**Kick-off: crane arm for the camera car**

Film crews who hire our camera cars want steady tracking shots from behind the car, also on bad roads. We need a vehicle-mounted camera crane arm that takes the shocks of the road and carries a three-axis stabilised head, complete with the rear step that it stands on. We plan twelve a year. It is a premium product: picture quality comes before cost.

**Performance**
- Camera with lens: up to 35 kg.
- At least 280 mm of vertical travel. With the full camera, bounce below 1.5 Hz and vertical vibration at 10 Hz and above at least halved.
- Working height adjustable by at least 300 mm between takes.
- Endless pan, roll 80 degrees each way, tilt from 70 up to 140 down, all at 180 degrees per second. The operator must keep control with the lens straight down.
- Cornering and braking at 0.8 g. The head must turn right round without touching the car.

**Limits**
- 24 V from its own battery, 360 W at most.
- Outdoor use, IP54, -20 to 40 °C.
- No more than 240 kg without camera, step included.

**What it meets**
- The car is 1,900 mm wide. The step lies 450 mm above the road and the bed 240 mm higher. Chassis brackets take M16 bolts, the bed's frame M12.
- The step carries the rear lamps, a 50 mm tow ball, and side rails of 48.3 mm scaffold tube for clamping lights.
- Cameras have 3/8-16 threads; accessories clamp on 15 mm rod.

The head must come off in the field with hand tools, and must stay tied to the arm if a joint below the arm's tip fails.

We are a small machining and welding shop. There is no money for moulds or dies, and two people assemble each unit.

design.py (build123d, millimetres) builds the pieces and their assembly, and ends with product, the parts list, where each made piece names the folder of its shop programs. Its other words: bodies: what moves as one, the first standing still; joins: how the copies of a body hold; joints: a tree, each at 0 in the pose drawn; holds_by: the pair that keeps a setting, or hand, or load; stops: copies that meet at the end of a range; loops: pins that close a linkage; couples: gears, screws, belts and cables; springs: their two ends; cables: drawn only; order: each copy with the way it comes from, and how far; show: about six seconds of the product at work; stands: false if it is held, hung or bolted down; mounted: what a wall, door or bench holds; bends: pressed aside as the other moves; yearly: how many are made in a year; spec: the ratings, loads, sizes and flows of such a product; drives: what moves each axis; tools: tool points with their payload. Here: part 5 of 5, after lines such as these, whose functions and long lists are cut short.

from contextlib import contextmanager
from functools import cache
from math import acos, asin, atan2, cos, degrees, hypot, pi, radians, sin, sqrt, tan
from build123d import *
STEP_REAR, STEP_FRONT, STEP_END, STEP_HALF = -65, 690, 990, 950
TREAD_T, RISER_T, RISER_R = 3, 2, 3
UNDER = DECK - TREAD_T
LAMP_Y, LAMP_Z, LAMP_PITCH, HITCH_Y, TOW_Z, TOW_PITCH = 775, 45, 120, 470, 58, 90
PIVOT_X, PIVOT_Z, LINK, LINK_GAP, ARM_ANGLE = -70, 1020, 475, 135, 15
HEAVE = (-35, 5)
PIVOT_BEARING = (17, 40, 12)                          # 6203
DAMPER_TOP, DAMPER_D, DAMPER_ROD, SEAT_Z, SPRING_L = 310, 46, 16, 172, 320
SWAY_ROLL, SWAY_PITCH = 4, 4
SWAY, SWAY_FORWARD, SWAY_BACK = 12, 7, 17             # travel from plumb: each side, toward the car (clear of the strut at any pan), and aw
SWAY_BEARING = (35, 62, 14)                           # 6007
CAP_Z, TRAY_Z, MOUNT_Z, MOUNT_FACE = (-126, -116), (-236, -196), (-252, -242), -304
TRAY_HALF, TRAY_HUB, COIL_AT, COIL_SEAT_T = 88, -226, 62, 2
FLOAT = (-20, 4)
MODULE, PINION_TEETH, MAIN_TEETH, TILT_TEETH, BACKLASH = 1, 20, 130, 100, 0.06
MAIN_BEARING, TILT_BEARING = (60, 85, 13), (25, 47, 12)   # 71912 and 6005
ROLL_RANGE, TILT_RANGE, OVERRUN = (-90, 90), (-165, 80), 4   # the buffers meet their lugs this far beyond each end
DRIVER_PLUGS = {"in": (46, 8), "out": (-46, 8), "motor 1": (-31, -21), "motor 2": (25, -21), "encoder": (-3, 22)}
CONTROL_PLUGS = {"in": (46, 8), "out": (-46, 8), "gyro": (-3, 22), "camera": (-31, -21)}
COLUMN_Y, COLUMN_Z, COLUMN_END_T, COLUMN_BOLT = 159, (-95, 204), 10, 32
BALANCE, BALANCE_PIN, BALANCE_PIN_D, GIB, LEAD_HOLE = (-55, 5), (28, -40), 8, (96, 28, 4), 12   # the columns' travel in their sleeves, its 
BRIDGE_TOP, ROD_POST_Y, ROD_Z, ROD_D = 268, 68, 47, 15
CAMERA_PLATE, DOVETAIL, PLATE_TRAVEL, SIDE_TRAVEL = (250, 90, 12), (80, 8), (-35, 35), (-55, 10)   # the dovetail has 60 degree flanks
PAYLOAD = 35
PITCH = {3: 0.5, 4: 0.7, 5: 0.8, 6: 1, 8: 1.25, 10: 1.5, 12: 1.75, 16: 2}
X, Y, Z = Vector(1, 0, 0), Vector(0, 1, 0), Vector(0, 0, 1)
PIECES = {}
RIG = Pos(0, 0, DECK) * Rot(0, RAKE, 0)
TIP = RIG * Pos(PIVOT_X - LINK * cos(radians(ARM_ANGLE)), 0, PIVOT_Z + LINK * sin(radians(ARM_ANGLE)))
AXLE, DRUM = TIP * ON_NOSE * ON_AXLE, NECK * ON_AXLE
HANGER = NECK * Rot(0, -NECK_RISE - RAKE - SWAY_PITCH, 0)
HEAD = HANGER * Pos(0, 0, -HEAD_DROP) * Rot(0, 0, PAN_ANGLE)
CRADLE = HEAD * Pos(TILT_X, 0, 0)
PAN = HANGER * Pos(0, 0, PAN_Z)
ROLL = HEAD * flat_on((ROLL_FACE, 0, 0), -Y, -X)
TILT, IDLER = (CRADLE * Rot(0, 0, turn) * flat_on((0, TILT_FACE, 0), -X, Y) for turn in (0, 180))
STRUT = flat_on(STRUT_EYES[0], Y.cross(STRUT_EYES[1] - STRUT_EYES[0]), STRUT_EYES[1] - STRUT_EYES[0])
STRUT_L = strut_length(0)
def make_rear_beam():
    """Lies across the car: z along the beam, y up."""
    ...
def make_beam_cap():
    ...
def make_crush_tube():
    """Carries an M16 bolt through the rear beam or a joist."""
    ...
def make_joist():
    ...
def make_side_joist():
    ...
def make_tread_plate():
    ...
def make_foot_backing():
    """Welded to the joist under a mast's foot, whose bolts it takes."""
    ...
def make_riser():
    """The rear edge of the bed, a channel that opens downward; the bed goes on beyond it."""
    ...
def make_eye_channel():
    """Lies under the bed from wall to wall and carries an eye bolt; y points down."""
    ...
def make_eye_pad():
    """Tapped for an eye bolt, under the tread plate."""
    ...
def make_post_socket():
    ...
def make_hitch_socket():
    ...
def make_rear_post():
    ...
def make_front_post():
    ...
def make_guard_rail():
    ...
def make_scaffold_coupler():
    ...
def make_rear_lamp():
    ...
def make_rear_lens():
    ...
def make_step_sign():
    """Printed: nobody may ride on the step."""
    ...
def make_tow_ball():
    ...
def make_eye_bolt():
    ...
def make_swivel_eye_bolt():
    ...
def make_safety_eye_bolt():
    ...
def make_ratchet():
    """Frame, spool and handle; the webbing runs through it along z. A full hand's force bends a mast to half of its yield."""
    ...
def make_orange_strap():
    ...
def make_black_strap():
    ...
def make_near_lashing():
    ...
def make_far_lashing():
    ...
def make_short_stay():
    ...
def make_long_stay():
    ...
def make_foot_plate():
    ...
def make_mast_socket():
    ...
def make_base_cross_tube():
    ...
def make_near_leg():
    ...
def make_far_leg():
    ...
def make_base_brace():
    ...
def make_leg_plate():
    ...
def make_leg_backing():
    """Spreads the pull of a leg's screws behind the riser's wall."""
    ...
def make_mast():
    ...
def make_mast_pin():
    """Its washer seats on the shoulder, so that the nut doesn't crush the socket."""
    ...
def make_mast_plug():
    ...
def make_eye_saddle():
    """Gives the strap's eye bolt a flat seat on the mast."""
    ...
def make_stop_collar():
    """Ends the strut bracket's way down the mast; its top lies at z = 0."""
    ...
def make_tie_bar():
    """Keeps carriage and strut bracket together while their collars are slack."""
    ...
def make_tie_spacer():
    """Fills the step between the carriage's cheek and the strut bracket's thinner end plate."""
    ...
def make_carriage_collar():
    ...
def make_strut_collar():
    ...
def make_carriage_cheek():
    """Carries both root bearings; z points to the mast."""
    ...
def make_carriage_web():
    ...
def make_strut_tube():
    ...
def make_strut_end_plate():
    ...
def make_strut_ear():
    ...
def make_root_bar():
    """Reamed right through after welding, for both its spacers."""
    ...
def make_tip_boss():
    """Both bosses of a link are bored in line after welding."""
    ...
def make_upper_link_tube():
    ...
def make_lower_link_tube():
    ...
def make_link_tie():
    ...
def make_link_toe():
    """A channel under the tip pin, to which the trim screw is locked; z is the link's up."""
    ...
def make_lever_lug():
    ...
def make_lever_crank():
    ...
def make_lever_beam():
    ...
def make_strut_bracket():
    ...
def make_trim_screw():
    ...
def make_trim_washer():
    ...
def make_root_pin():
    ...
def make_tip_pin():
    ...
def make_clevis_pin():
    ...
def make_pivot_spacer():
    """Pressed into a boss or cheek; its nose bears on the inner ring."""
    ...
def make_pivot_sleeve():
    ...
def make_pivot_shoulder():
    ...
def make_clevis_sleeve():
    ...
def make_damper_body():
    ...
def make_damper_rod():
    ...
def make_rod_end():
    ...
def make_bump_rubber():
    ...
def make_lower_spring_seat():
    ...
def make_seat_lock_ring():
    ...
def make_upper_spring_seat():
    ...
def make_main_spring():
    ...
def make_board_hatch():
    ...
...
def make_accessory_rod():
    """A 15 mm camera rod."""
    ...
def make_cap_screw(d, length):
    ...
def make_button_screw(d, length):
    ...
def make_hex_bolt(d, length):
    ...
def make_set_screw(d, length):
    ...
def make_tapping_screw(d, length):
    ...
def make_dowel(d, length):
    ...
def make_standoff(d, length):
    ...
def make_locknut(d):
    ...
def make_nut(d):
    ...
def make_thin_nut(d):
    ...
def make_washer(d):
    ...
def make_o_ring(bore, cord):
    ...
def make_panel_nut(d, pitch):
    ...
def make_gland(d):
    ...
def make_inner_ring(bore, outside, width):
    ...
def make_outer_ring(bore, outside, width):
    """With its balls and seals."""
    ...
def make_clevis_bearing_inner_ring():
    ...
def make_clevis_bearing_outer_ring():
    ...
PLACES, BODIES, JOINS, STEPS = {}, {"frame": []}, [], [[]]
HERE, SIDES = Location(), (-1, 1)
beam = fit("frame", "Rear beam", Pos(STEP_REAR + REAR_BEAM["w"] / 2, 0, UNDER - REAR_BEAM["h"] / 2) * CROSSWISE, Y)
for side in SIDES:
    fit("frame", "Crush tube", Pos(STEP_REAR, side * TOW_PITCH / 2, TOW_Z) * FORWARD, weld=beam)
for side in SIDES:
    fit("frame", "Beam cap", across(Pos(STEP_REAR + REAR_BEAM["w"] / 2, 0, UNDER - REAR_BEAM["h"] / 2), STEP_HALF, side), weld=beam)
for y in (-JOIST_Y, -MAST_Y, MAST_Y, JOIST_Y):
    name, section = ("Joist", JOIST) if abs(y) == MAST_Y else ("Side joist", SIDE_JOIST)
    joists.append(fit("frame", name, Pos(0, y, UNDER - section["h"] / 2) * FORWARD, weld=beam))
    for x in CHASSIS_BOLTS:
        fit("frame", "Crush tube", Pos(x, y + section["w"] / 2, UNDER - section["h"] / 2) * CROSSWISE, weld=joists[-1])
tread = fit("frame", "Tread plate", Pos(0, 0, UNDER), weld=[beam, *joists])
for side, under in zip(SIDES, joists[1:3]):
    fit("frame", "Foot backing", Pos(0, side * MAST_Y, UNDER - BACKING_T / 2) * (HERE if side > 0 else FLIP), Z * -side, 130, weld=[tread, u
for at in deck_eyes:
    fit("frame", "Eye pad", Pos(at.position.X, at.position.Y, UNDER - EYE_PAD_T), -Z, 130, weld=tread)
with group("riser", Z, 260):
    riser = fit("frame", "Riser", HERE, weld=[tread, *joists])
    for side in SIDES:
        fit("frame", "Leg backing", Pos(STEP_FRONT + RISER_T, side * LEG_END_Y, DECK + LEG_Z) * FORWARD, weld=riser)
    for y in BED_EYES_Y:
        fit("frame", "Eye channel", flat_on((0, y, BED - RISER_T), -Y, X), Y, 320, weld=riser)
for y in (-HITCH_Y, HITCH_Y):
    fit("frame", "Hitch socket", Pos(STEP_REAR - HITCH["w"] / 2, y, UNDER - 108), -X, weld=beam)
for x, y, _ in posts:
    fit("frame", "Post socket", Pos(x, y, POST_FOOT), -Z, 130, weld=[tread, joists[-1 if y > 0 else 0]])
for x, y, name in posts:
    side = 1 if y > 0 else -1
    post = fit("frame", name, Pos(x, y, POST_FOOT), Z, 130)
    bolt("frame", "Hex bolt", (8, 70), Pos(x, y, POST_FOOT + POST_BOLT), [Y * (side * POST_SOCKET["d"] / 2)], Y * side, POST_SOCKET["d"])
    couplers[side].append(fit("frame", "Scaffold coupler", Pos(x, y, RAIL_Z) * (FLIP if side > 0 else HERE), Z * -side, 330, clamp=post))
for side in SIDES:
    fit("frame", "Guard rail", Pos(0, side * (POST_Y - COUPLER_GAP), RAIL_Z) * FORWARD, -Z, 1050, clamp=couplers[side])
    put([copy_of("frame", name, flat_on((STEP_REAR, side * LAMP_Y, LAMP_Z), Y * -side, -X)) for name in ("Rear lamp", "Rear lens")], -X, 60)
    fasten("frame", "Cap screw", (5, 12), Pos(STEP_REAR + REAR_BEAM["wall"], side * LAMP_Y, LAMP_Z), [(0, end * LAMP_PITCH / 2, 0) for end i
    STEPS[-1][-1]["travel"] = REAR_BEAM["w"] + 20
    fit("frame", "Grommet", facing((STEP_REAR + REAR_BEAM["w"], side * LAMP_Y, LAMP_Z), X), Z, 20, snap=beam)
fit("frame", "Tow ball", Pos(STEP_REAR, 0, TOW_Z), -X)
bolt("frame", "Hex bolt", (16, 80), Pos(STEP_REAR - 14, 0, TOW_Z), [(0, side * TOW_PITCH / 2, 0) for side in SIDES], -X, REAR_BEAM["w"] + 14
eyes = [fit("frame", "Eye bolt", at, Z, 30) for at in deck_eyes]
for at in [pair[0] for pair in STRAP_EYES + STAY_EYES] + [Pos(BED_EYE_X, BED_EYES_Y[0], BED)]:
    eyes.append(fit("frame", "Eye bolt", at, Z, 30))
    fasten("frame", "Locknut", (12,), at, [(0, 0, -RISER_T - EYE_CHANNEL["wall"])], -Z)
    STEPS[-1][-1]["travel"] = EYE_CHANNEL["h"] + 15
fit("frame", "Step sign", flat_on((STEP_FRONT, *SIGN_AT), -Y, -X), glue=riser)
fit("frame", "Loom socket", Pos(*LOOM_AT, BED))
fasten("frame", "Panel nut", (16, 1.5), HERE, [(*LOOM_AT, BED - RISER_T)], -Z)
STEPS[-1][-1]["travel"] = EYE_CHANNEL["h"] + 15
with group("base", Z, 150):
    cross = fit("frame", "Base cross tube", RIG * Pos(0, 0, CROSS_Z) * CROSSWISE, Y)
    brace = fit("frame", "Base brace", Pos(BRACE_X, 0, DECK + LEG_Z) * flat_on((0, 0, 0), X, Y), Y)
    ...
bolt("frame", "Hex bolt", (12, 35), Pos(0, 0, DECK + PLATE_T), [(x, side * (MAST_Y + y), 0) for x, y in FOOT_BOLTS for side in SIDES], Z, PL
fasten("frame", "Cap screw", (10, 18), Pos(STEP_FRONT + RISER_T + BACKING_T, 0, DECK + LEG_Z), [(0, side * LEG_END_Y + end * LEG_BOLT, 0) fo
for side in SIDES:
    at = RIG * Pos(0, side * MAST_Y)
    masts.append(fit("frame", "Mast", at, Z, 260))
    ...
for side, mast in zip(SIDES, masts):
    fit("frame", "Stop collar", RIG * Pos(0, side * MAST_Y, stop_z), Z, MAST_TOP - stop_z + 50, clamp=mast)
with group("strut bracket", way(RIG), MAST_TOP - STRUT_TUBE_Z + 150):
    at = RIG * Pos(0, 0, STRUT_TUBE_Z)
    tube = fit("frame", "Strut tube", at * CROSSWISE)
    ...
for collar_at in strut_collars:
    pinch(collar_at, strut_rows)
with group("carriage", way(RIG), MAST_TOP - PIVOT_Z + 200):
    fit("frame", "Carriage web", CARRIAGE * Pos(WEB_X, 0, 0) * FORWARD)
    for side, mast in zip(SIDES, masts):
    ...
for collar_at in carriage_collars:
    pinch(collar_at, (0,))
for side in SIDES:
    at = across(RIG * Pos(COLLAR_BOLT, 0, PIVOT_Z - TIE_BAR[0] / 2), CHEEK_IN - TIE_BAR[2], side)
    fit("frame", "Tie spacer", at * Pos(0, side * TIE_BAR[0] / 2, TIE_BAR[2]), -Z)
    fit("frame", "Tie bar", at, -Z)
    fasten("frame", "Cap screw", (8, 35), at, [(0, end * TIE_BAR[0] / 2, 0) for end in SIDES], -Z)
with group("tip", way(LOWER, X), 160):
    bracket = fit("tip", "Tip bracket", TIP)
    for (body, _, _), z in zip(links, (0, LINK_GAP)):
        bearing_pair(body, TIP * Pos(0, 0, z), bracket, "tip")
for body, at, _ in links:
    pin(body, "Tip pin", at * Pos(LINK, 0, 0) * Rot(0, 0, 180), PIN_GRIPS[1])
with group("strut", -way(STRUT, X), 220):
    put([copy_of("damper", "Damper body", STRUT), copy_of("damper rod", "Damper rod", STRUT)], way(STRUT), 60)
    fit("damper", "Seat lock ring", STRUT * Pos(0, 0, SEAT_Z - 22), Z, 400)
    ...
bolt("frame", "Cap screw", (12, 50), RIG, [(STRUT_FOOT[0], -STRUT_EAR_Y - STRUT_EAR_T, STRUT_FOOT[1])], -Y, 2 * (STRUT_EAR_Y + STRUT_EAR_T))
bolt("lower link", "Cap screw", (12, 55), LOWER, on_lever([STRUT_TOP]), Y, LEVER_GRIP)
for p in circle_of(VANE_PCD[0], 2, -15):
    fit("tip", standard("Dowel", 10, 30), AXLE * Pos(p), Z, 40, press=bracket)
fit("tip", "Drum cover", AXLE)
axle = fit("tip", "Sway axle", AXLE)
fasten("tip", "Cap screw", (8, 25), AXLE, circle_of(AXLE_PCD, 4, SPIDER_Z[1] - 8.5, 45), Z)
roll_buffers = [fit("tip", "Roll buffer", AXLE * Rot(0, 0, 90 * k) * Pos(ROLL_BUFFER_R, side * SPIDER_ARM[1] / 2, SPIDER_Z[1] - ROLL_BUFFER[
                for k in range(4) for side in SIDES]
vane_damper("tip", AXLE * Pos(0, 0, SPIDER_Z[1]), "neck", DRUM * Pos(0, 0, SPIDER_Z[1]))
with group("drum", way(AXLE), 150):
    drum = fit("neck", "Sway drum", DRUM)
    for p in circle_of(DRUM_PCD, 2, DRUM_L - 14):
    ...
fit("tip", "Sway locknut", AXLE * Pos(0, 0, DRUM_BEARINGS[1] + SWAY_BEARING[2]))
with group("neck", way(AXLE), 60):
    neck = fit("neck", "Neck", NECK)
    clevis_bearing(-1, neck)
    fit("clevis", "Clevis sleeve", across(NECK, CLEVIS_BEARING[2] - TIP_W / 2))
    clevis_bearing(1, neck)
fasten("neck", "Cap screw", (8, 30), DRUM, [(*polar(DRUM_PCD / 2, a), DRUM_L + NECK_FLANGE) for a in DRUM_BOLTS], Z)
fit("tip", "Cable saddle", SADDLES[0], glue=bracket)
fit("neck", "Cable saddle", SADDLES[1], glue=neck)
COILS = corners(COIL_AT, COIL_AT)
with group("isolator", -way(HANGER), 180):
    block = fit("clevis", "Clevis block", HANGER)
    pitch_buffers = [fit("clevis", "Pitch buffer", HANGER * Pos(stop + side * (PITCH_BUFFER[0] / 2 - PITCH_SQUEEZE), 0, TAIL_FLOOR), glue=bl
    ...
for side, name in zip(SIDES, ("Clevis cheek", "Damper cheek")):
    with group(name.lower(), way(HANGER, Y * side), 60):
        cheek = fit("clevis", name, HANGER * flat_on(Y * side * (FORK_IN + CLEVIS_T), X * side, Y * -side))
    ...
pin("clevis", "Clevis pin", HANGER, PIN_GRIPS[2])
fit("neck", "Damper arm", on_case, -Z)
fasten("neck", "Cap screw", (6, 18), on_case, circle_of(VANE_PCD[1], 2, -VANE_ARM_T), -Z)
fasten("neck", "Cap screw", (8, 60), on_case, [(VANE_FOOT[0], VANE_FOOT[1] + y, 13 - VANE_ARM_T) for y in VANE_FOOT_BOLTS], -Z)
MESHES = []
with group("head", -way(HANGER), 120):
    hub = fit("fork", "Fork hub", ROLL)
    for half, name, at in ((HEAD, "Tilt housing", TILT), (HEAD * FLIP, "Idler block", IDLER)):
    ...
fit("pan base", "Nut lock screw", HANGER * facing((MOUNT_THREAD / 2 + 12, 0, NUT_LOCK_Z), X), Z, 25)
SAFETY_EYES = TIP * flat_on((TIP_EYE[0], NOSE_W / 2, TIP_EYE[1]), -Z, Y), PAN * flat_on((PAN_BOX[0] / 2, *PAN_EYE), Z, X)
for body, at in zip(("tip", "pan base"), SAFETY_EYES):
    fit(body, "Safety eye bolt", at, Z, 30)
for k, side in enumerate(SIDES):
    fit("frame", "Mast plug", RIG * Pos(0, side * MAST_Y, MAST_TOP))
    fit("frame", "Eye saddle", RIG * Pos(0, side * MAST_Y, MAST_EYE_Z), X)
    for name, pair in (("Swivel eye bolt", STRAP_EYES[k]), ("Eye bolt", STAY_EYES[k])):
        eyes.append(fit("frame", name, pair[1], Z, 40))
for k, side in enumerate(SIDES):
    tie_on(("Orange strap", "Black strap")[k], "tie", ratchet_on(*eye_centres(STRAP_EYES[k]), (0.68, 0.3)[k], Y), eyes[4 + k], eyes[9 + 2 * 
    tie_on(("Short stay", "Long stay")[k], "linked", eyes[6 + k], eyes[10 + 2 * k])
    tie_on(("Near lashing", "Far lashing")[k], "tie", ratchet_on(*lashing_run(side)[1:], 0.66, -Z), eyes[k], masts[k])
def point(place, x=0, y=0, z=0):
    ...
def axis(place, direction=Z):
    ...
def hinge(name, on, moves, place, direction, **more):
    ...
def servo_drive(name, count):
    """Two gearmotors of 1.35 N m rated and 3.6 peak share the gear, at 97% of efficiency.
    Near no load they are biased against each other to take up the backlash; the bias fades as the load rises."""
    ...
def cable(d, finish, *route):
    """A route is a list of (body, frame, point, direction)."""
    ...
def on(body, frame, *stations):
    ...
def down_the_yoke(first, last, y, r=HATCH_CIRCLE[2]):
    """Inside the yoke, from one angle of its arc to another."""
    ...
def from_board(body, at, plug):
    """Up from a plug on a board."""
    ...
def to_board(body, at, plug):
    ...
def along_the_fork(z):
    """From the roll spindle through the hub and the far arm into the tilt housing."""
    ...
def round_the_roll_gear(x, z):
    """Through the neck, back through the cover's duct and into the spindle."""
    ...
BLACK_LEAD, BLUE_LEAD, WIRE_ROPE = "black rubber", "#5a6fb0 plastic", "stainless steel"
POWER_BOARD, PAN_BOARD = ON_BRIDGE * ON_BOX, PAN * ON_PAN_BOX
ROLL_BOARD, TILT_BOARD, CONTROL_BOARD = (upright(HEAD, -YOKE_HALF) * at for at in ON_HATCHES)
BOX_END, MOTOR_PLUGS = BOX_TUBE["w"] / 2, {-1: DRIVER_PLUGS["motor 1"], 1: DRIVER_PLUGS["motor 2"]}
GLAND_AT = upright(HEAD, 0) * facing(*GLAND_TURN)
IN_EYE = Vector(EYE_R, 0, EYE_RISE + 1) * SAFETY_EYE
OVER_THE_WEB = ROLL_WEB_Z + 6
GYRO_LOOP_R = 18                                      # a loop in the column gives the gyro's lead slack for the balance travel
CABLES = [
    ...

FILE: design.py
    cable(4, BLUE_LEAD, *on("pan base", PAN, (Vector(PAN_SOCKET) + X * 10, X), ((-55, 30, 92), (1, -0.2, 0)), ((-9, 9, 92), (1, -1, 0)))),         # and on to the slip ring
    cable(5, BLACK_LEAD, *on("pan base", PAN, (Vector(PAN_SOCKET) + X * 10, X), ((-62, 14, 92), (1, -0.5, 0)), ((-12.5, 0, 92), X))),              # to the slip ring
    cable(5, BLACK_LEAD, *on("pan base", PAN, (Vector(PAN_SOCKET) + X * 10, X), ((-80, 42, 56), (0.3, 0, -1))), *to_board("pan base", PAN_BOARD, DRIVER_PLUGS["out"])),   # to the pan driver
    *[cable(4, BLACK_LEAD, *from_board("pan base", PAN_BOARD, MOTOR_PLUGS[side]), *on("pan base", PAN, ((side * 62, 48, 22), (side, -1, 0)), ((side * 75, 22.5, 20), -Y))) for side in SIDES],   # pan servos
    cable(2.5, BLACK_LEAD, *from_board("pan base", PAN_BOARD, DRIVER_PLUGS["encoder"]), *on("pan base", PAN, ((0, 53, 67.5), -Y))),                                  # pan read head
    cable(6, BLACK_LEAD, *on("yoke", PAN, ((0, 0, 26), -Z), ((0, 0, -38), -Z)), *on("yoke", HEAD, ((-40, 0, 492), -X), ((-120, 0, 505), -X)), *to_board("yoke", CONTROL_BOARD, CONTROL_PLUGS["in"])),   # from the slip ring
    *[cable(5, BLACK_LEAD, *from_board("yoke", a, DRIVER_PLUGS["out"]), *to_board("yoke", b, DRIVER_PLUGS["in"])) for a, b in ((CONTROL_BOARD, TILT_BOARD), (TILT_BOARD, ROLL_BOARD))],   # supply and bus
    *[cable(4, BLACK_LEAD, *from_board("yoke", ROLL_BOARD, MOTOR_PLUGS[side]), *on("yoke", ROLL, ((side * 9, 135, OVER_THE_WEB), -Y), ((side * 9, 84, OVER_THE_WEB), -Y), ((side * 60, 44, OVER_THE_WEB), (side, -1, -0.2)),
            ((side * 72, 22.5, 22), (side * 0.3, -1, 0)))) for side in SIDES],                                                                     # roll servos
    cable(2.5, BLACK_LEAD, *from_board("yoke", ROLL_BOARD, DRIVER_PLUGS["encoder"]), *on("yoke", ROLL, ((0, 135, 68), -Y), ((0, 53, 67.5), -Y))),                    # roll read head
    cable(7, BLACK_LEAD, *from_board("yoke", TILT_BOARD, MOTOR_PLUGS[-1]), *down_the_yoke(138, 158, -12), *round_the_roll_gear(7, -5), *along_the_fork(-5),  # tilt harness
          *on("fork", TILT, ((43, -22, 35), (-0.3, -1, 0)), ((38, -36, 35), (-0.5, -1, 0)))),
    *[cable(3.5, BLACK_LEAD, *from_board("yoke", TILT_BOARD, plug), *down_the_yoke(138, 142, -12)) for plug in (MOTOR_PLUGS[1], DRIVER_PLUGS["encoder"])],   # its other two tails
    cable(3.5, BLACK_LEAD, *on("fork", TILT, ((38, -36, 22), (1, 0.3, 0)), ((50, -56, 20), -Y), ((26, -82, 20), -X), ((-26, -77.5, 20), (-1, 0.2, 0)))),   # on to the second tilt servo
    cable(2.5, BLACK_LEAD, *on("fork", TILT, ((40, -36, 44), (0.3, 1, 0)), ((44, 10, 52), Y), ((20, 47, 66), -X))),                                # and to the tilt read head
    cable(3.5, BLACK_LEAD, *from_board("yoke", CONTROL_BOARD, CONTROL_PLUGS["gyro"]), *down_the_yoke(120, 158, 4, 490), *round_the_roll_gear(-7, 5), *along_the_fork(5),   # gyro block
          *on("fork", TILT, ((45, 22, 35), Y), ((44, 42, 60), Z), ((42, 42, 80), Z), ((30, 30, 96.5), (-1, -1, 0)), ((9, 9, 96.5), (-1, -1, 0)), ((0, 0, 83), -Z)),
          *on("cradle", TILT, ((0, 0, -14), -Z)), *on("cradle", CRADLE, ((0, COLUMN_Y, GYRO_LOOP_R), Z), ((GYRO_LOOP_R, COLUMN_Y, 2 * GYRO_LOOP_R), X), ((2 * GYRO_LOOP_R, COLUMN_Y, GYRO_LOOP_R), -Z)),
          *on("carrier", CRADLE, ((COLUMN_BOLT / 2, COLUMN_Y, -80), -Z), ((COLUMN_BOLT / 2, COLUMN_Y, -103), -Z), ((12, 135, -122), -Y), ((0, 38, -122), -Y))),
    *[cable(3.5, BLUE_LEAD, *on("yoke", PAN, ((0, 4 * side, 26), -Z), ((0, 8 * side, -38), -Z)),                                                   # video leads, looped and tied up until a camera is fitted
            *on("yoke", HEAD, ((-45, 12 * side, 486), -X), ((-120, 14 * side, 505), -X), ((-172, 6 * side, 485), -Z)), *on("yoke", GLAND_AT, ((0, side * VIDEO_PITCH, -8), Z), ((0, side * VIDEO_PITCH, 10), Z)),
            *on("yoke", HEAD, ((-70, 6 * side, 335 + 5 * side), (1, 0, -1.3)), ((-35 + 5 * side, 8 * side, 212), -Z), ((-180, 8 * side, 90 + 5 * side), -X), ((-304 + 3 * side, 4 * side, 240), Z),
                ((-296, 4 * side, 366), (-0.1, 0, 1)))) for side in SIDES],
    cable(3.5, BLACK_LEAD, *from_board("yoke", CONTROL_BOARD, CONTROL_PLUGS["camera"]), *on("yoke", HEAD, ((-205, 0, 482), X)), *on("yoke", GLAND_AT, ((0, 0, -12), Z), ((0, 0, 10), Z)),   # camera lead, tied up with them
          *on("yoke", HEAD, ((-70, 0, 335), (1, 0, -1.3)), ((-35, 0, 212), -Z), ((-180, 0, 90), -X), ((-304, 0, 240), Z), ((-296, 0, 366), (-0.1, 0, 1)))),
    cable(5, WIRE_ROPE, *on("tip", SAFETY_EYES[0], (IN_EYE, X)), *on("pan base", HANGER, ((215, 215, -265), (-0.3, 0, -1))), *on("pan base", SAFETY_EYES[1], (IN_EYE, -X))),   # safety rope, shackled at both ends
    cable(2, WIRE_ROPE, *on("carrier", CRADLE, ((0, 0, BRIDGE_TOP), -Z), ((0, 0, 245), -Z), ((0, 28, 165), -Z))),                                   # the camera's lanyard
    *[cable(5, BLACK_LEAD, *on("frame", HERE, ((STEP_REAR, side * LAMP_Y, LAMP_Z), X), ((0, side * LAMP_Y, LAMP_Z), X), ((200, side * LAMP_Y, UNDER - 12), X),
            ((STEP_END - RISER_T, side * LAMP_Y, UNDER - 12), X))) for side in SIDES],                                                                  # rear lamps
]


if __name__ == "__main__":
    assembly = Compound(children=[
        *[at * make_rear_beam() for at in PLACES["Rear beam"]],  # Rear beam
        *[at * make_crush_tube() for at in PLACES["Crush tube"]],  # Crush tube
        *[at * make_beam_cap() for at in PLACES["Beam cap"]],  # Beam cap
        *[at * make_side_joist() for at in PLACES["Side joist"]],  # Side joist
        *[at * make_joist() for at in PLACES["Joist"]],  # Joist
        *[at * make_tread_plate() for at in PLACES["Tread plate"]],  # Tread plate
        *[at * make_foot_backing() for at in PLACES["Foot backing"]],  # Foot backing

        *[at * make_eye_pad() for at in PLACES["Eye pad"]],  # Eye pad
        *[at * make_riser() for at in PLACES["Riser"]],  # Riser
        *[at * make_leg_backing() for at in PLACES["Leg backing"]],  # Leg backing
        *[at * make_eye_channel() for at in PLACES["Eye channel"]],  # Eye channel
        *[at * make_hitch_socket() for at in PLACES["Hitch socket"]],  # Hitch socket
        *[at * make_post_socket() for at in PLACES["Post socket"]],  # Post socket
        *[at * make_rear_post() for at in PLACES["Rear post"]],  # Rear post
        *[at * make_hex_bolt(8, 70) for at in PLACES["Hex bolt M8x70"]],  # Hex bolt M8x70
        *[at * make_locknut(8) for at in PLACES["Locknut M8"]],  # Locknut M8
        *[at * make_scaffold_coupler() for at in PLACES["Scaffold coupler"]],  # Scaffold coupler
        *[at * make_front_post() for at in PLACES["Front post"]],  # Front post
        *[at * make_guard_rail() for at in PLACES["Guard rail"]],  # Guard rail
        *[at * make_rear_lamp() for at in PLACES["Rear lamp"]],  # Rear lamp
        *[at * make_rear_lens() for at in PLACES["Rear lens"]],  # Rear lens
        *[at * make_cap_screw(5, 12) for at in PLACES["Cap screw M5x12"]],  # Cap screw M5x12
        *[at * make_grommet() for at in PLACES["Grommet"]],  # Grommet
        *[at * make_tow_ball() for at in PLACES["Tow ball"]],  # Tow ball
        *[at * make_hex_bolt(16, 80) for at in PLACES["Hex bolt M16x80"]],  # Hex bolt M16x80
        *[at * make_locknut(16) for at in PLACES["Locknut M16"]],  # Locknut M16
        *[at * make_eye_bolt() for at in PLACES["Eye bolt"]],  # Eye bolt
        *[at * make_locknut(12) for at in PLACES["Locknut M12"]],  # Locknut M12
        *[at * make_step_sign() for at in PLACES["Step sign"]],  # Step sign
        *[at * make_loom_socket() for at in PLACES["Loom socket"]],  # Loom socket
        *[at * make_panel_nut(16, 1.5) for at in PLACES["Panel nut M16x1.5"]],  # Panel nut M16x1.5
        *[at * make_base_cross_tube() for at in PLACES["Base cross tube"]],  # Base cross tube
        *[at * make_base_brace() for at in PLACES["Base brace"]],  # Base brace
        *[at * make_mast_socket() for at in PLACES["Mast socket"]],  # Mast socket
        *[at * make_nut(8) for at in PLACES["Nut M8"]],  # Nut M8
        *[at * make_foot_plate() for at in PLACES["Foot plate"]],  # Foot plate
        *[at * make_near_leg() for at in PLACES["Near leg"]],  # Near leg
        *[at * make_leg_plate() for at in PLACES["Leg plate"]],  # Leg plate
        *[at * make_far_leg() for at in PLACES["Far leg"]],  # Far leg
        *[at * make_hex_bolt(12, 35) for at in PLACES["Hex bolt M12x35"]],  # Hex bolt M12x35
        *[at * make_cap_screw(10, 18) for at in PLACES["Cap screw M10x18"]],  # Cap screw M10x18
        *[at * make_mast() for at in PLACES["Mast"]],  # Mast
        *[at * make_mast_pin() for at in PLACES["Mast pin"]],  # Mast pin
        *[at * make_washer(10) for at in PLACES["Washer M10"]],  # Washer M10
        *[at * make_locknut(10) for at in PLACES["Locknut M10"]],  # Locknut M10
        *[at * make_hex_bolt(8, 25) for at in PLACES["Hex bolt M8x25"]],  # Hex bolt M8x25
        *[at * make_thin_nut(8) for at in PLACES["Thin nut M8"]],  # Thin nut M8
        *[at * make_stop_collar() for at in PLACES["Stop collar"]],  # Stop collar
        *[at * make_strut_tube() for at in PLACES["Strut tube"]],  # Strut tube
        *[at * make_strut_ear() for at in PLACES["Strut ear"]],  # Strut ear
        *[at * make_strut_end_plate() for at in PLACES["Strut end plate"]],  # Strut end plate
        *[at * make_strut_collar() for at in PLACES["Strut collar"]],  # Strut collar
        *[at * make_cap_screw(8, 20) for at in PLACES["Cap screw M8x20"]],  # Cap screw M8x20
        *[at * make_cap_screw(8, 45) for at in PLACES["Cap screw M8x45"]],  # Cap screw M8x45
        *[at * make_carriage_web() for at in PLACES["Carriage web"]],  # Carriage web
        *[at * make_carriage_cheek() for at in PLACES["Carriage cheek"]],  # Carriage cheek
        *[at * make_cap_screw(8, 30) for at in PLACES["Cap screw M8x30"]],  # Cap screw M8x30
        *[at * make_inner_ring(*PIVOT_BEARING) for at in PLACES["Bearing 6203 inner ring"]],  # Bearing 6203 inner ring
        *[at * make_outer_ring(*PIVOT_BEARING) for at in PLACES["Bearing 6203 outer ring"]],  # Bearing 6203 outer ring
        *[at * make_carriage_collar() for at in PLACES["Carriage collar"]],  # Carriage collar
        *[at * make_tie_spacer() for at in PLACES["Tie spacer"]],  # Tie spacer
        *[at * make_tie_bar() for at in PLACES["Tie bar"]],  # Tie bar
        *[at * make_cap_screw(8, 35) for at in PLACES["Cap screw M8x35"]],  # Cap screw M8x35
        *[at * make_root_bar() for at in PLACES["Root bar"]],  # Root bar
        *[at * make_lower_link_tube() for at in PLACES["Lower link tube"]],  # Lower link tube
        *[at * make_tip_boss() for at in PLACES["Tip boss"]],  # Tip boss
        *[at * make_link_tie() for at in PLACES["Link tie"]],  # Link tie
        *[at * make_link_toe() for at in PLACES["Link toe"]],  # Link toe
        *[at * make_lever_lug() for at in PLACES["Lever lug"]],  # Lever lug
        *[at * make_link_bridge() for at in PLACES["Link bridge"]],  # Link bridge
        *[at * make_power_box() for at in PLACES["Power box"]],  # Power box
        *[at * make_power_box_lid() for at in PLACES["Power box lid"]],  # Power box lid
        *[at * make_stop_button() for at in PLACES["Stop button"]],  # Stop button
        *[at * make_gland(16) for at in PLACES["Gland M16"]],  # Gland M16
        *[at * make_board_hatch() for at in PLACES["Board hatch"]],  # Board hatch
        *[at * make_standoff(3, 8) for at in PLACES["Standoff M3x8"]],  # Standoff M3x8
        *[at * make_hatch_gasket() for at in PLACES["Hatch gasket"]],  # Hatch gasket
        *[at * make_thermal_pad() for at in PLACES["Thermal pad"]],  # Thermal pad
        *[at * make_power_board() for at in PLACES["Power board"]],  # Power board
        *[at * make_cap_screw(3, 6) for at in PLACES["Cap screw M3x6"]],  # Cap screw M3x6
        *[at * make_button_screw(3, 8) for at in PLACES["Button screw M3x8"]],  # Button screw M3x8
        *[at * make_lever_beam() for at in PLACES["Lever beam"]],  # Lever beam
        *[at * make_lever_crank() for at in PLACES["Lever crank"]],  # Lever crank
        *[at * make_cap_screw(10, 50) for at in PLACES["Cap screw M10x50"]],  # Cap screw M10x50
        *[at * make_strut_bracket() for at in PLACES["Strut bracket"]],  # Strut bracket
        *[at * make_trim_washer() for at in PLACES["Trim washer"]],  # Trim washer
        *[at * make_thin_nut(12) for at in PLACES["Thin nut M12"]],  # Thin nut M12
        *[at * make_trim_screw() for at in PLACES["Trim screw"]],  # Trim screw
        *[at * make_pivot_spacer() for at in PLACES["Pivot spacer"]],  # Pivot spacer
        *[at * make_upper_link_tube() for at in PLACES["Upper link tube"]],  # Upper link tube
        *[at * make_root_pin() for at in PLACES["Root pin"]],  # Root pin
        *[at * make_tip_bracket() for at in PLACES["Tip bracket"]],  # Tip bracket
        *[at * make_pivot_shoulder() for at in PLACES["Pivot shoulder"]],  # Pivot shoulder
        *[at * make_pivot_sleeve() for at in PLACES["Pivot sleeve"]],  # Pivot sleeve
        *[at * make_tip_pin() for at in PLACES["Tip pin"]],  # Tip pin
        *[at * make_damper_body() for at in PLACES["Damper body"]],  # Damper body
        *[at * make_damper_rod() for at in PLACES["Damper rod"]],  # Damper rod
        *[at * make_seat_lock_ring() for at in PLACES["Seat lock ring"]],  # Seat lock ring
        *[at * make_lower_spring_seat() for at in PLACES["Lower spring seat"]],  # Lower spring seat
        *[at * make_bump_rubber() for at in PLACES["Bump rubber"]],  # Bump rubber
        *[at * make_main_spring() for at in PLACES["Main spring"]],  # Main spring
        *[at * make_upper_spring_seat() for at in PLACES["Upper spring seat"]],  # Upper spring seat
        *[at * make_rod_end() for at in PLACES["Rod end"]],  # Rod end
        *[at * make_cap_screw(12, 50) for at in PLACES["Cap screw M12x50"]],  # Cap screw M12x50
        *[at * make_cap_screw(12, 55) for at in PLACES["Cap screw M12x55"]],  # Cap screw M12x55
        *[at * make_dowel(10, 30) for at in PLACES["Dowel 10x30"]],  # Dowel 10x30
        *[at * make_drum_cover() for at in PLACES["Drum cover"]],  # Drum cover
        *[at * make_sway_axle() for at in PLACES["Sway axle"]],  # Sway axle
        *[at * make_cap_screw(8, 25) for at in PLACES["Cap screw M8x25"]],  # Cap screw M8x25
        *[at * make_roll_buffer() for at in PLACES["Roll buffer"]],  # Roll buffer
        *[at * make_sway_damper_rotor() for at in PLACES["Sway damper rotor"]],  # Sway damper rotor
        *[at * make_sway_damper_case() for at in PLACES["Sway damper case"]],  # Sway damper case
        *[at * make_sway_drum() for at in PLACES["Sway drum"]],  # Sway drum
        *[at * make_dowel(8, 24) for at in PLACES["Dowel 8x24"]],  # Dowel 8x24
        *[at * make_inner_ring(*SWAY_BEARING) for at in PLACES["Bearing 6007 inner ring"]],  # Bearing 6007 inner ring
        *[at * make_outer_ring(*SWAY_BEARING) for at in PLACES["Bearing 6007 outer ring"]],  # Bearing 6007 outer ring
        *[at * make_sway_outer_spacer() for at in PLACES["Sway outer spacer"]],  # Sway outer spacer
        *[at * make_sway_inner_spacer() for at in PLACES["Sway inner spacer"]],  # Sway inner spacer
        *[at * make_sway_locknut() for at in PLACES["Sway locknut"]],  # Sway locknut
        *[at * make_neck() for at in PLACES["Neck"]],  # Neck
        *[at * make_clevis_bearing_inner_ring() for at in PLACES["Clevis bearing inner ring"]],  # Clevis bearing inner ring
        *[at * make_clevis_bearing_outer_ring() for at in PLACES["Clevis bearing outer ring"]],  # Clevis bearing outer ring
        *[at * make_clevis_sleeve() for at in PLACES["Clevis sleeve"]],  # Clevis sleeve
        *[at * make_cable_saddle() for at in PLACES["Cable saddle"]],  # Cable saddle
        *[at * make_clevis_block() for at in PLACES["Clevis block"]],  # Clevis block
        *[at * make_pitch_buffer() for at in PLACES["Pitch buffer"]],  # Pitch buffer
        *[at * make_isolator_post() for at in PLACES["Isolator post"]],  # Isolator post
        *[at * make_rebound_ring() for at in PLACES["Rebound ring"]],  # Rebound ring
        *[at * make_isolator_cap() for at in PLACES["Isolator cap"]],  # Isolator cap
        *[at * make_upper_guide_bush() for at in PLACES["Upper guide bush"]],  # Upper guide bush
        *[at * make_spring_guide() for at in PLACES["Spring guide"]],  # Spring guide
        *[at * make_isolator_buffer() for at in PLACES["Isolator buffer"]],  # Isolator buffer
        *[at * make_post_key() for at in PLACES["Post key"]],  # Post key
        *[at * make_isolator_tray() for at in PLACES["Isolator tray"]],  # Isolator tray
        *[at * make_isolator_spring() for at in PLACES["Isolator spring"]],  # Isolator spring
        *[at * make_mount_plate() for at in PLACES["Mount plate"]],  # Mount plate
        *[at * make_lower_guide_bush() for at in PLACES["Lower guide bush"]],  # Lower guide bush
        *[at * make_isolator_ear() for at in PLACES["Isolator ear"]],  # Isolator ear
        *[at * make_button_screw(5, 20) for at in PLACES["Button screw M5x20"]],  # Button screw M5x20
        *[at * make_ear_pad() for at in PLACES["Ear pad"]],  # Ear pad
        *[at * make_button_screw(5, 16) for at in PLACES["Button screw M5x16"]],  # Button screw M5x16
        *[at * make_clevis_cheek() for at in PLACES["Clevis cheek"]],  # Clevis cheek
        *[at * make_button_screw(8, 25) for at in PLACES["Button screw M8x25"]],  # Button screw M8x25
        *[at * make_damper_cheek() for at in PLACES["Damper cheek"]],  # Damper cheek
        *[at * make_button_screw(6, 20) for at in PLACES["Button screw M6x20"]],  # Button screw M6x20
        *[at * make_clevis_pin() for at in PLACES["Clevis pin"]],  # Clevis pin
        *[at * make_damper_arm() for at in PLACES["Damper arm"]],  # Damper arm
        *[at * make_cap_screw(6, 18) for at in PLACES["Cap screw M6x18"]],  # Cap screw M6x18
        *[at * make_cap_screw(8, 60) for at in PLACES["Cap screw M8x60"]],  # Cap screw M8x60
        *[at * make_fork_hub() for at in PLACES["Fork hub"]],  # Fork hub
        *[at * make_fork_root_tube() for at in PLACES["Fork root tube"]],  # Fork root tube
        *[at * make_fork_knee_tube() for at in PLACES["Fork knee tube"]],  # Fork knee tube
        *[at * make_fork_arm_tube() for at in PLACES["Fork arm tube"]],  # Fork arm tube
        *[at * make_tilt_housing() for at in PLACES["Tilt housing"]],  # Tilt housing
        *[at * make_idler_block() for at in PLACES["Idler block"]],  # Idler block
        *[at * make_lock_lug() for at in PLACES["Lock lug"]],  # Lock lug
        *[at * make_lock_plunger() for at in PLACES["Lock plunger"]],  # Lock plunger
        *[at * make_dowel(10, 16) for at in PLACES["Dowel 10x16"]],  # Dowel 10x16
        *[at * make_stop_ring() for at in PLACES["Stop ring"]],  # Stop ring
        *[at * make_dowel(5, 16) for at in PLACES["Dowel 5x16"]],  # Dowel 5x16
        *[at * make_o_ring(51, 2) for at in PLACES["O ring 51x2"]],  # O ring 51x2
        *[at * make_main_spindle() for at in PLACES["Main spindle"]],  # Main spindle
        *[at * make_tilt_seal() for at in PLACES["Tilt seal"]],  # Tilt seal
        *[at * make_inner_ring(*TILT_BEARING) for at in PLACES["Bearing 6005 inner ring"]],  # Bearing 6005 inner ring
        *[at * make_outer_ring(*TILT_BEARING) for at in PLACES["Bearing 6005 outer ring"]],  # Bearing 6005 outer ring
        *[at * make_tilt_outer_spacer() for at in PLACES["Tilt outer spacer"]],  # Tilt outer spacer
        *[at * make_tilt_inner_spacer() for at in PLACES["Tilt inner spacer"]],  # Tilt inner spacer
        *[at * make_tilt_spindle() for at in PLACES["Tilt spindle"]],  # Tilt spindle
        *[at * make_cable_bush() for at in PLACES["Cable bush"]],  # Cable bush
        *[at * make_key() for at in PLACES["Key"]],  # Key
        *[at * make_tilt_motor_plate() for at in PLACES["Tilt motor plate"]],  # Tilt motor plate
        *[at * make_servo_motor() for at in PLACES["Servo motor"]],  # Servo motor
        *[at * make_servo_shaft() for at in PLACES["Servo shaft"]],  # Servo shaft
        *[at * make_pinion() for at in PLACES["Pinion"]],  # Pinion
        *[at * make_set_screw(3, 4) for at in PLACES["Set screw M3x4"]],  # Set screw M3x4
        *[at * make_cap_screw(4, 12) for at in PLACES["Cap screw M4x12"]],  # Cap screw M4x12
        *[at * make_encoder_read_head() for at in PLACES["Encoder read head"]],  # Encoder read head
        *[at * make_button_screw(3, 6) for at in PLACES["Button screw M3x6"]],  # Button screw M3x6
        *[at * make_tilt_gear() for at in PLACES["Tilt gear"]],  # Tilt gear
        *[at * make_encoder_ring() for at in PLACES["Encoder ring"]],  # Encoder ring
        *[at * make_thrust_washer() for at in PLACES["Thrust washer"]],  # Thrust washer
        *[at * make_small_locknut() for at in PLACES["Small locknut"]],  # Small locknut
        *[at * make_tilt_gasket() for at in PLACES["Tilt gasket"]],  # Tilt gasket
        *[at * make_tilt_cover() for at in PLACES["Tilt cover"]],  # Tilt cover
        *[at * make_button_screw(4, 12) for at in PLACES["Button screw M4x12"]],  # Button screw M4x12
        *[at * make_idler_trunnion() for at in PLACES["Idler trunnion"]],  # Idler trunnion
        *[at * make_idler_cap() for at in PLACES["Idler cap"]],  # Idler cap
        *[at * make_cap_screw(3, 12) for at in PLACES["Cap screw M3x12"]],  # Cap screw M3x12
        *[at * make_cradle_sleeve() for at in PLACES["Cradle sleeve"]],  # Cradle sleeve
        *[at * make_cap_screw(5, 10) for at in PLACES["Cap screw M5x10"]],  # Cap screw M5x10
        *[at * make_dowel(8, 14) for at in PLACES["Dowel 8x14"]],  # Dowel 8x14
        *[at * make_column_gib() for at in PLACES["Column gib"]],  # Column gib
        *[at * make_cradle_column() for at in PLACES["Cradle column"]],  # Cradle column
        *[at * make_column_end() for at in PLACES["Column end"]],  # Column end
        *[at * make_sleeve_plate() for at in PLACES["Sleeve plate"]],  # Sleeve plate
        *[at * make_lock_lever() for at in PLACES["Lock lever"]],  # Lock lever
        *[at * make_cradle_base() for at in PLACES["Cradle base"]],  # Cradle base
        *[at * make_cap_screw(6, 14) for at in PLACES["Cap screw M6x14"]],  # Cap screw M6x14
        *[at * make_gyro_block() for at in PLACES["Gyro block"]],  # Gyro block
        *[at * make_cap_screw(4, 10) for at in PLACES["Cap screw M4x10"]],  # Cap screw M4x10
        *[at * make_base_gasket() for at in PLACES["Base gasket"]],  # Base gasket
        *[at * make_base_cover() for at in PLACES["Base cover"]],  # Base cover
        *[at * make_balance_screw() for at in PLACES["Balance screw"]],  # Balance screw
        *[at * make_washer(8) for at in PLACES["Washer M8"]],  # Washer M8
        *[at * make_dowel(6, 12) for at in PLACES["Dowel 6x12"]],  # Dowel 6x12
        *[at * make_cross_slide() for at in PLACES["Cross slide"]],  # Cross slide
        *[at * make_camera_plate() for at in PLACES["Camera plate"]],  # Camera plate
        *[at * make_slide_claw() for at in PLACES["Slide claw"]],  # Slide claw
        *[at * make_clamp_lever() for at in PLACES["Clamp lever"]],  # Clamp lever
        *[at * make_plate_jaw() for at in PLACES["Plate jaw"]],  # Plate jaw
        *[at * make_top_bridge() for at in PLACES["Top bridge"]],  # Top bridge
        *[at * make_rod_post() for at in PLACES["Rod post"]],  # Rod post
        *[at * make_cap_screw(6, 30) for at in PLACES["Cap screw M6x30"]],  # Cap screw M6x30
        *[at * make_accessory_rod() for at in PLACES["Accessory rod"]],  # Accessory rod
        *[at * make_set_screw(4, 5) for at in PLACES["Set screw M4x5"]],  # Set screw M4x5
        *[at * make_cap_screw(6, 40) for at in PLACES["Cap screw M6x40"]],  # Cap screw M6x40
        *[at * make_roll_housing() for at in PLACES["Roll housing"]],  # Roll housing
        *[at * make_main_seal() for at in PLACES["Main seal"]],  # Main seal
        *[at * make_inner_ring(*MAIN_BEARING) for at in PLACES["Bearing 71912 inner ring"]],  # Bearing 71912 inner ring
        *[at * make_outer_ring(*MAIN_BEARING) for at in PLACES["Bearing 71912 outer ring"]],  # Bearing 71912 outer ring
        *[at * make_main_outer_spacer() for at in PLACES["Main outer spacer"]],  # Main outer spacer
        *[at * make_main_inner_spacer() for at in PLACES["Main inner spacer"]],  # Main inner spacer
        *[at * make_main_motor_plate() for at in PLACES["Main motor plate"]],  # Main motor plate
        *[at * make_main_gear() for at in PLACES["Main gear"]],  # Main gear
        *[at * make_main_locknut() for at in PLACES["Main locknut"]],  # Main locknut
        *[at * make_roll_gasket() for at in PLACES["Roll gasket"]],  # Roll gasket
        *[at * make_roll_cover() for at in PLACES["Roll cover"]],  # Roll cover
        *[at * make_snout_disc() for at in PLACES["Snout disc"]],  # Snout disc
        *[at * make_tapping_screw(2.9, 9.5) for at in PLACES["Tapping screw 2.9x9.5"]],  # Tapping screw 2.9x9.5
        *[at * make_foot_gasket() for at in PLACES["Foot gasket"]],  # Foot gasket
        *[at * make_yoke_foot() for at in PLACES["Yoke foot"]],  # Yoke foot
        *[at * make_yoke_gasket() for at in PLACES["Yoke gasket"]],  # Yoke gasket
        *[at * make_yoke_far_side() for at in PLACES["Yoke far side"]],  # Yoke far side
        *[at * make_yoke_head() for at in PLACES["Yoke head"]],  # Yoke head
        *[at * make_yoke_outer_skin() for at in PLACES["Yoke outer skin"]],  # Yoke outer skin
        *[at * make_yoke_inner_skin() for at in PLACES["Yoke inner skin"]],  # Yoke inner skin
        *[at * make_yoke_near_side() for at in PLACES["Yoke near side"]],  # Yoke near side
        *[at * make_video_grommet() for at in PLACES["Video grommet"]],  # Video grommet
        *[at * make_button_screw(6, 10) for at in PLACES["Button screw M6x10"]],  # Button screw M6x10
        *[at * make_driver_board() for at in PLACES["Driver board"]],  # Driver board
        *[at * make_control_board() for at in PLACES["Control board"]],  # Control board
        *[at * make_yoke_strap() for at in PLACES["Yoke strap"]],  # Yoke strap
        *[at * make_slip_ring_driver() for at in PLACES["Slip ring driver"]],  # Slip ring driver
        *[at * make_pan_housing() for at in PLACES["Pan housing"]],  # Pan housing
        *[at * make_pan_gasket() for at in PLACES["Pan gasket"]],  # Pan gasket
        *[at * make_pan_lid() for at in PLACES["Pan lid"]],  # Pan lid
        *[at * make_slip_ring_stator() for at in PLACES["Slip ring stator"]],  # Slip ring stator
        *[at * make_slip_ring_rotor() for at in PLACES["Slip ring rotor"]],  # Slip ring rotor
        *[at * make_cap_screw(3, 10) for at in PLACES["Cap screw M3x10"]],  # Cap screw M3x10
        *[at * make_o_ring(78, 2.5) for at in PLACES["O ring 78x2.5"]],  # O ring 78x2.5
        *[at * make_hand_nut() for at in PLACES["Hand nut"]],  # Hand nut
        *[at * make_head_mount() for at in PLACES["Head mount"]],  # Head mount
        *[at * make_cap_screw(6, 20) for at in PLACES["Cap screw M6x20"]],  # Cap screw M6x20
        *[at * make_dowel(8, 20) for at in PLACES["Dowel 8x20"]],  # Dowel 8x20
        *[at * make_nut_lock_screw() for at in PLACES["Nut lock screw"]],  # Nut lock screw
        *[at * make_safety_eye_bolt() for at in PLACES["Safety eye bolt"]],  # Safety eye bolt
        *[at * make_mast_plug() for at in PLACES["Mast plug"]],  # Mast plug
        *[at * make_eye_saddle() for at in PLACES["Eye saddle"]],  # Eye saddle
        *[at * make_swivel_eye_bolt() for at in PLACES["Swivel eye bolt"]],  # Swivel eye bolt
        *[at * make_ratchet() for at in PLACES["Ratchet"]],  # Ratchet
        *[at * make_orange_strap() for at in PLACES["Orange strap"]],  # Orange strap
        *[at * make_short_stay() for at in PLACES["Short stay"]],  # Short stay
        *[at * make_near_lashing() for at in PLACES["Near lashing"]],  # Near lashing
        *[at * make_black_strap() for at in PLACES["Black strap"]],  # Black strap
        *[at * make_long_stay() for at in PLACES["Long stay"]],  # Long stay
        *[at * make_far_lashing() for at in PLACES["Far lashing"]],  # Far lashing
    ])

product = {
    "name": "Vehicle-mounted camera shock arm with a three-axis stabilised head",
    "yearly": 12,
    "pieces": PIECES,
    "bodies": BODIES,
    "joins": JOINS,

    # The arm's height is not listed as a joint: with the stays unhooked, carriage and strut bracket
    # slide 310 up the masts as one, and eight pinch screws clamp them
    "joints": [
        hinge("heave", "frame", "lower link", RIG * Pos(PIVOT_X, 0, PIVOT_Z), Y, range=list(HEAVE), holds_by="load"),
        hinge("upper link", "frame", "upper link", RIG * Pos(PIVOT_X, 0, PIVOT_Z + LINK_GAP), Y),
        hinge("tip", "lower link", "tip", TIP, Y),
        hinge("strut foot", "frame", "damper", STRUT, Y),
        {"name": "strut", "type": "slide", "on": "damper", "moves": "damper rod", "at": point(STRUT, z=DAMPER_TOP), "axis": axis(STRUT)},
        hinge("sway roll", "tip", "neck", AXLE, -Z, range=[-SWAY - SWAY_ROLL, SWAY - SWAY_ROLL], holds_by="load"),
        hinge("sway pitch", "neck", "clevis", HANGER, Y, range=[SWAY_PITCH - SWAY_FORWARD, SWAY_PITCH + SWAY_BACK], holds_by="load"),
        {"name": "isolator", "type": "slide", "on": "clevis", "moves": "pan base", "at": point(HANGER, z=CAP_Z[0]), "axis": axis(HANGER), "range": list(FLOAT)},
        hinge("pan", "pan base", "yoke", PAN, Z),
        hinge("roll", "yoke", "fork", ROLL, -Z, range=list(ROLL_RANGE)),
        hinge("tilt", "fork", "cradle", TILT, -Z, range=list(TILT_RANGE)),
        {"name": "balance", "type": "slide", "on": "cradle", "moves": "carrier", "at": point(CRADLE), "axis": axis(CRADLE), "holds_by": [gib, column]},
        hinge("balance screw", "carrier", "balance screw", jack_at, Z, range=[360 * end / PITCH[8] for end in BALANCE], holds_by=[jack, sleeve]),
        {"name": "side balance", "type": "slide", "on": "carrier", "moves": "cross slide", "at": point(base_at), "axis": axis(CRADLE, Y), "range": list(SIDE_TRAVEL), "holds_by": [claw, base]},
        {"name": "fore balance", "type": "slide", "on": "cross slide", "moves": "camera plate", "at": point(slide_top), "axis": axis(CRADLE, X), "range": list(PLATE_TRAVEL), "holds_by": [jaw, camera_plate]},
        *[{"name": body, "type": "hinge", "on": fixed, "moves": body, "at": list(at), "axis": list(up)} for _, fixed, up, _, _, body, at, _, _ in MESHES],
    ],
    "loops": [
        {"between": ["upper link", "tip"], "at": point(TIP, z=LINK_GAP), "axis": [0, 1, 0]},
        {"between": ["damper rod", "lower link"], "at": point(STRUT, z=STRUT_L), "axis": [0, 1, 0]},
    ],
    "couples": [{"follows": body, "drive": name, "ratio": count / PINION_TEETH * (-1 if name == "pan" else 1), "between": [pinion, gear]} for name, _, _, count, gear, body, _, _, pinion in MESHES]
    + [{"follows": "balance", "drive": "balance screw", "ratio": PITCH[8] / 360, "between": [sleeve, jack]}],
    # Roll and tilt end where the controller ends them; their buffers lie OVERRUN beyond, and are not listed.
    "stops": [
        {"joint": "heave", "at": HEAVE[0], "between": ["Bump rubber-1", "Damper body-1"]},
        {"joint": "heave", "at": HEAVE[1], "between": ["Damper rod-1", "Damper body-1"]},
        *[{"joint": "sway roll", "at": end - SWAY_ROLL, "between": [rubber, drum]} for end, rubber in zip((-SWAY, SWAY), roll_buffers)],
        *[{"joint": "sway pitch", "at": end + SWAY_PITCH, "between": ["Neck-1", "Clevis block-1"]} for end in (-SWAY_FORWARD, SWAY_BACK)],
        {"joint": "isolator", "at": FLOAT[0], "between": ["Upper guide bush-1", "Isolator buffer-1"]},
        {"joint": "isolator", "at": FLOAT[1], "between": ["Isolator cap-1", "Rebound ring-1"]},
        *[{"joint": "balance", "at": end, "between": [column, balance_pin]} for end in BALANCE],
        *[{"joint": "side balance", "at": end, "between": [cross_slide, side_pin]} for end in SIDE_TRAVEL],
        *[{"joint": "fore balance", "at": end, "between": [camera_plate, plate_pin]} for end in PLATE_TRAVEL],
    ],
    "bends": [["Bump rubber-1", "Damper body-1"], *[[rubber, drum] for rubber in roll_buffers], *[[rubber, neck] for rubber in pitch_buffers]],
    "springs": [
        {"copy": "Main spring-1", "from": ["damper", point(STRUT, z=SEAT_Z)], "to": ["damper rod", point(STRUT, z=SEAT_Z + SPRING_L)]},
        *[{"copy": f"Isolator spring-{k}", "from": ["clevis", point(HANGER, x, y, TRAY_Z[1] + COIL_SEAT_T)], "to": ["pan base", point(HANGER, x, y, CAP_Z[0] - COIL_SEAT_T)]} for k, (x, y, _) in enumerate(COILS, 1)],
    ],
    "drives": [servo_drive("pan", MAIN_TEETH), servo_drive("roll", MAIN_TEETH), servo_drive("tilt", TILT_TEETH)],
    # The camera's centre of mass is balanced onto the tilt and roll axes, above its plate.
    "tools": [{"on": "Camera plate-1", "at": point(CRADLE), "payload_kg": PAYLOAD}],
    "cables": CABLES,
    "order": STEPS[0],
    "show": [
        {"move": {"heave": -22, "pan": 70, "tilt": -25, "isolator": -8}, "seconds": 1.4},
        {"move": {"heave": -6, "pan": 150, "roll": 40, "tilt": 40, "sway pitch": 10, "isolator": -2}, "seconds": 1.5},
        {"move": {"heave": -30, "pan": 220, "roll": -40, "tilt": -90, "sway roll": -8, "isolator": -12}, "seconds": 1.6},
        {"move": {"heave": 0, "pan": 360, "roll": 0, "tilt": 0, "sway pitch": 0, "sway roll": 0, "isolator": 0}, "seconds": 1.8},
    ],
    "stands": False,
    "mounted": ["Riser-1"],
    "spec": {"grams": 189000, "volts": 24, "watts": 360, "ip": 54, "use": "vehicle, outdoor", "celsius": [-20, 40]},
}
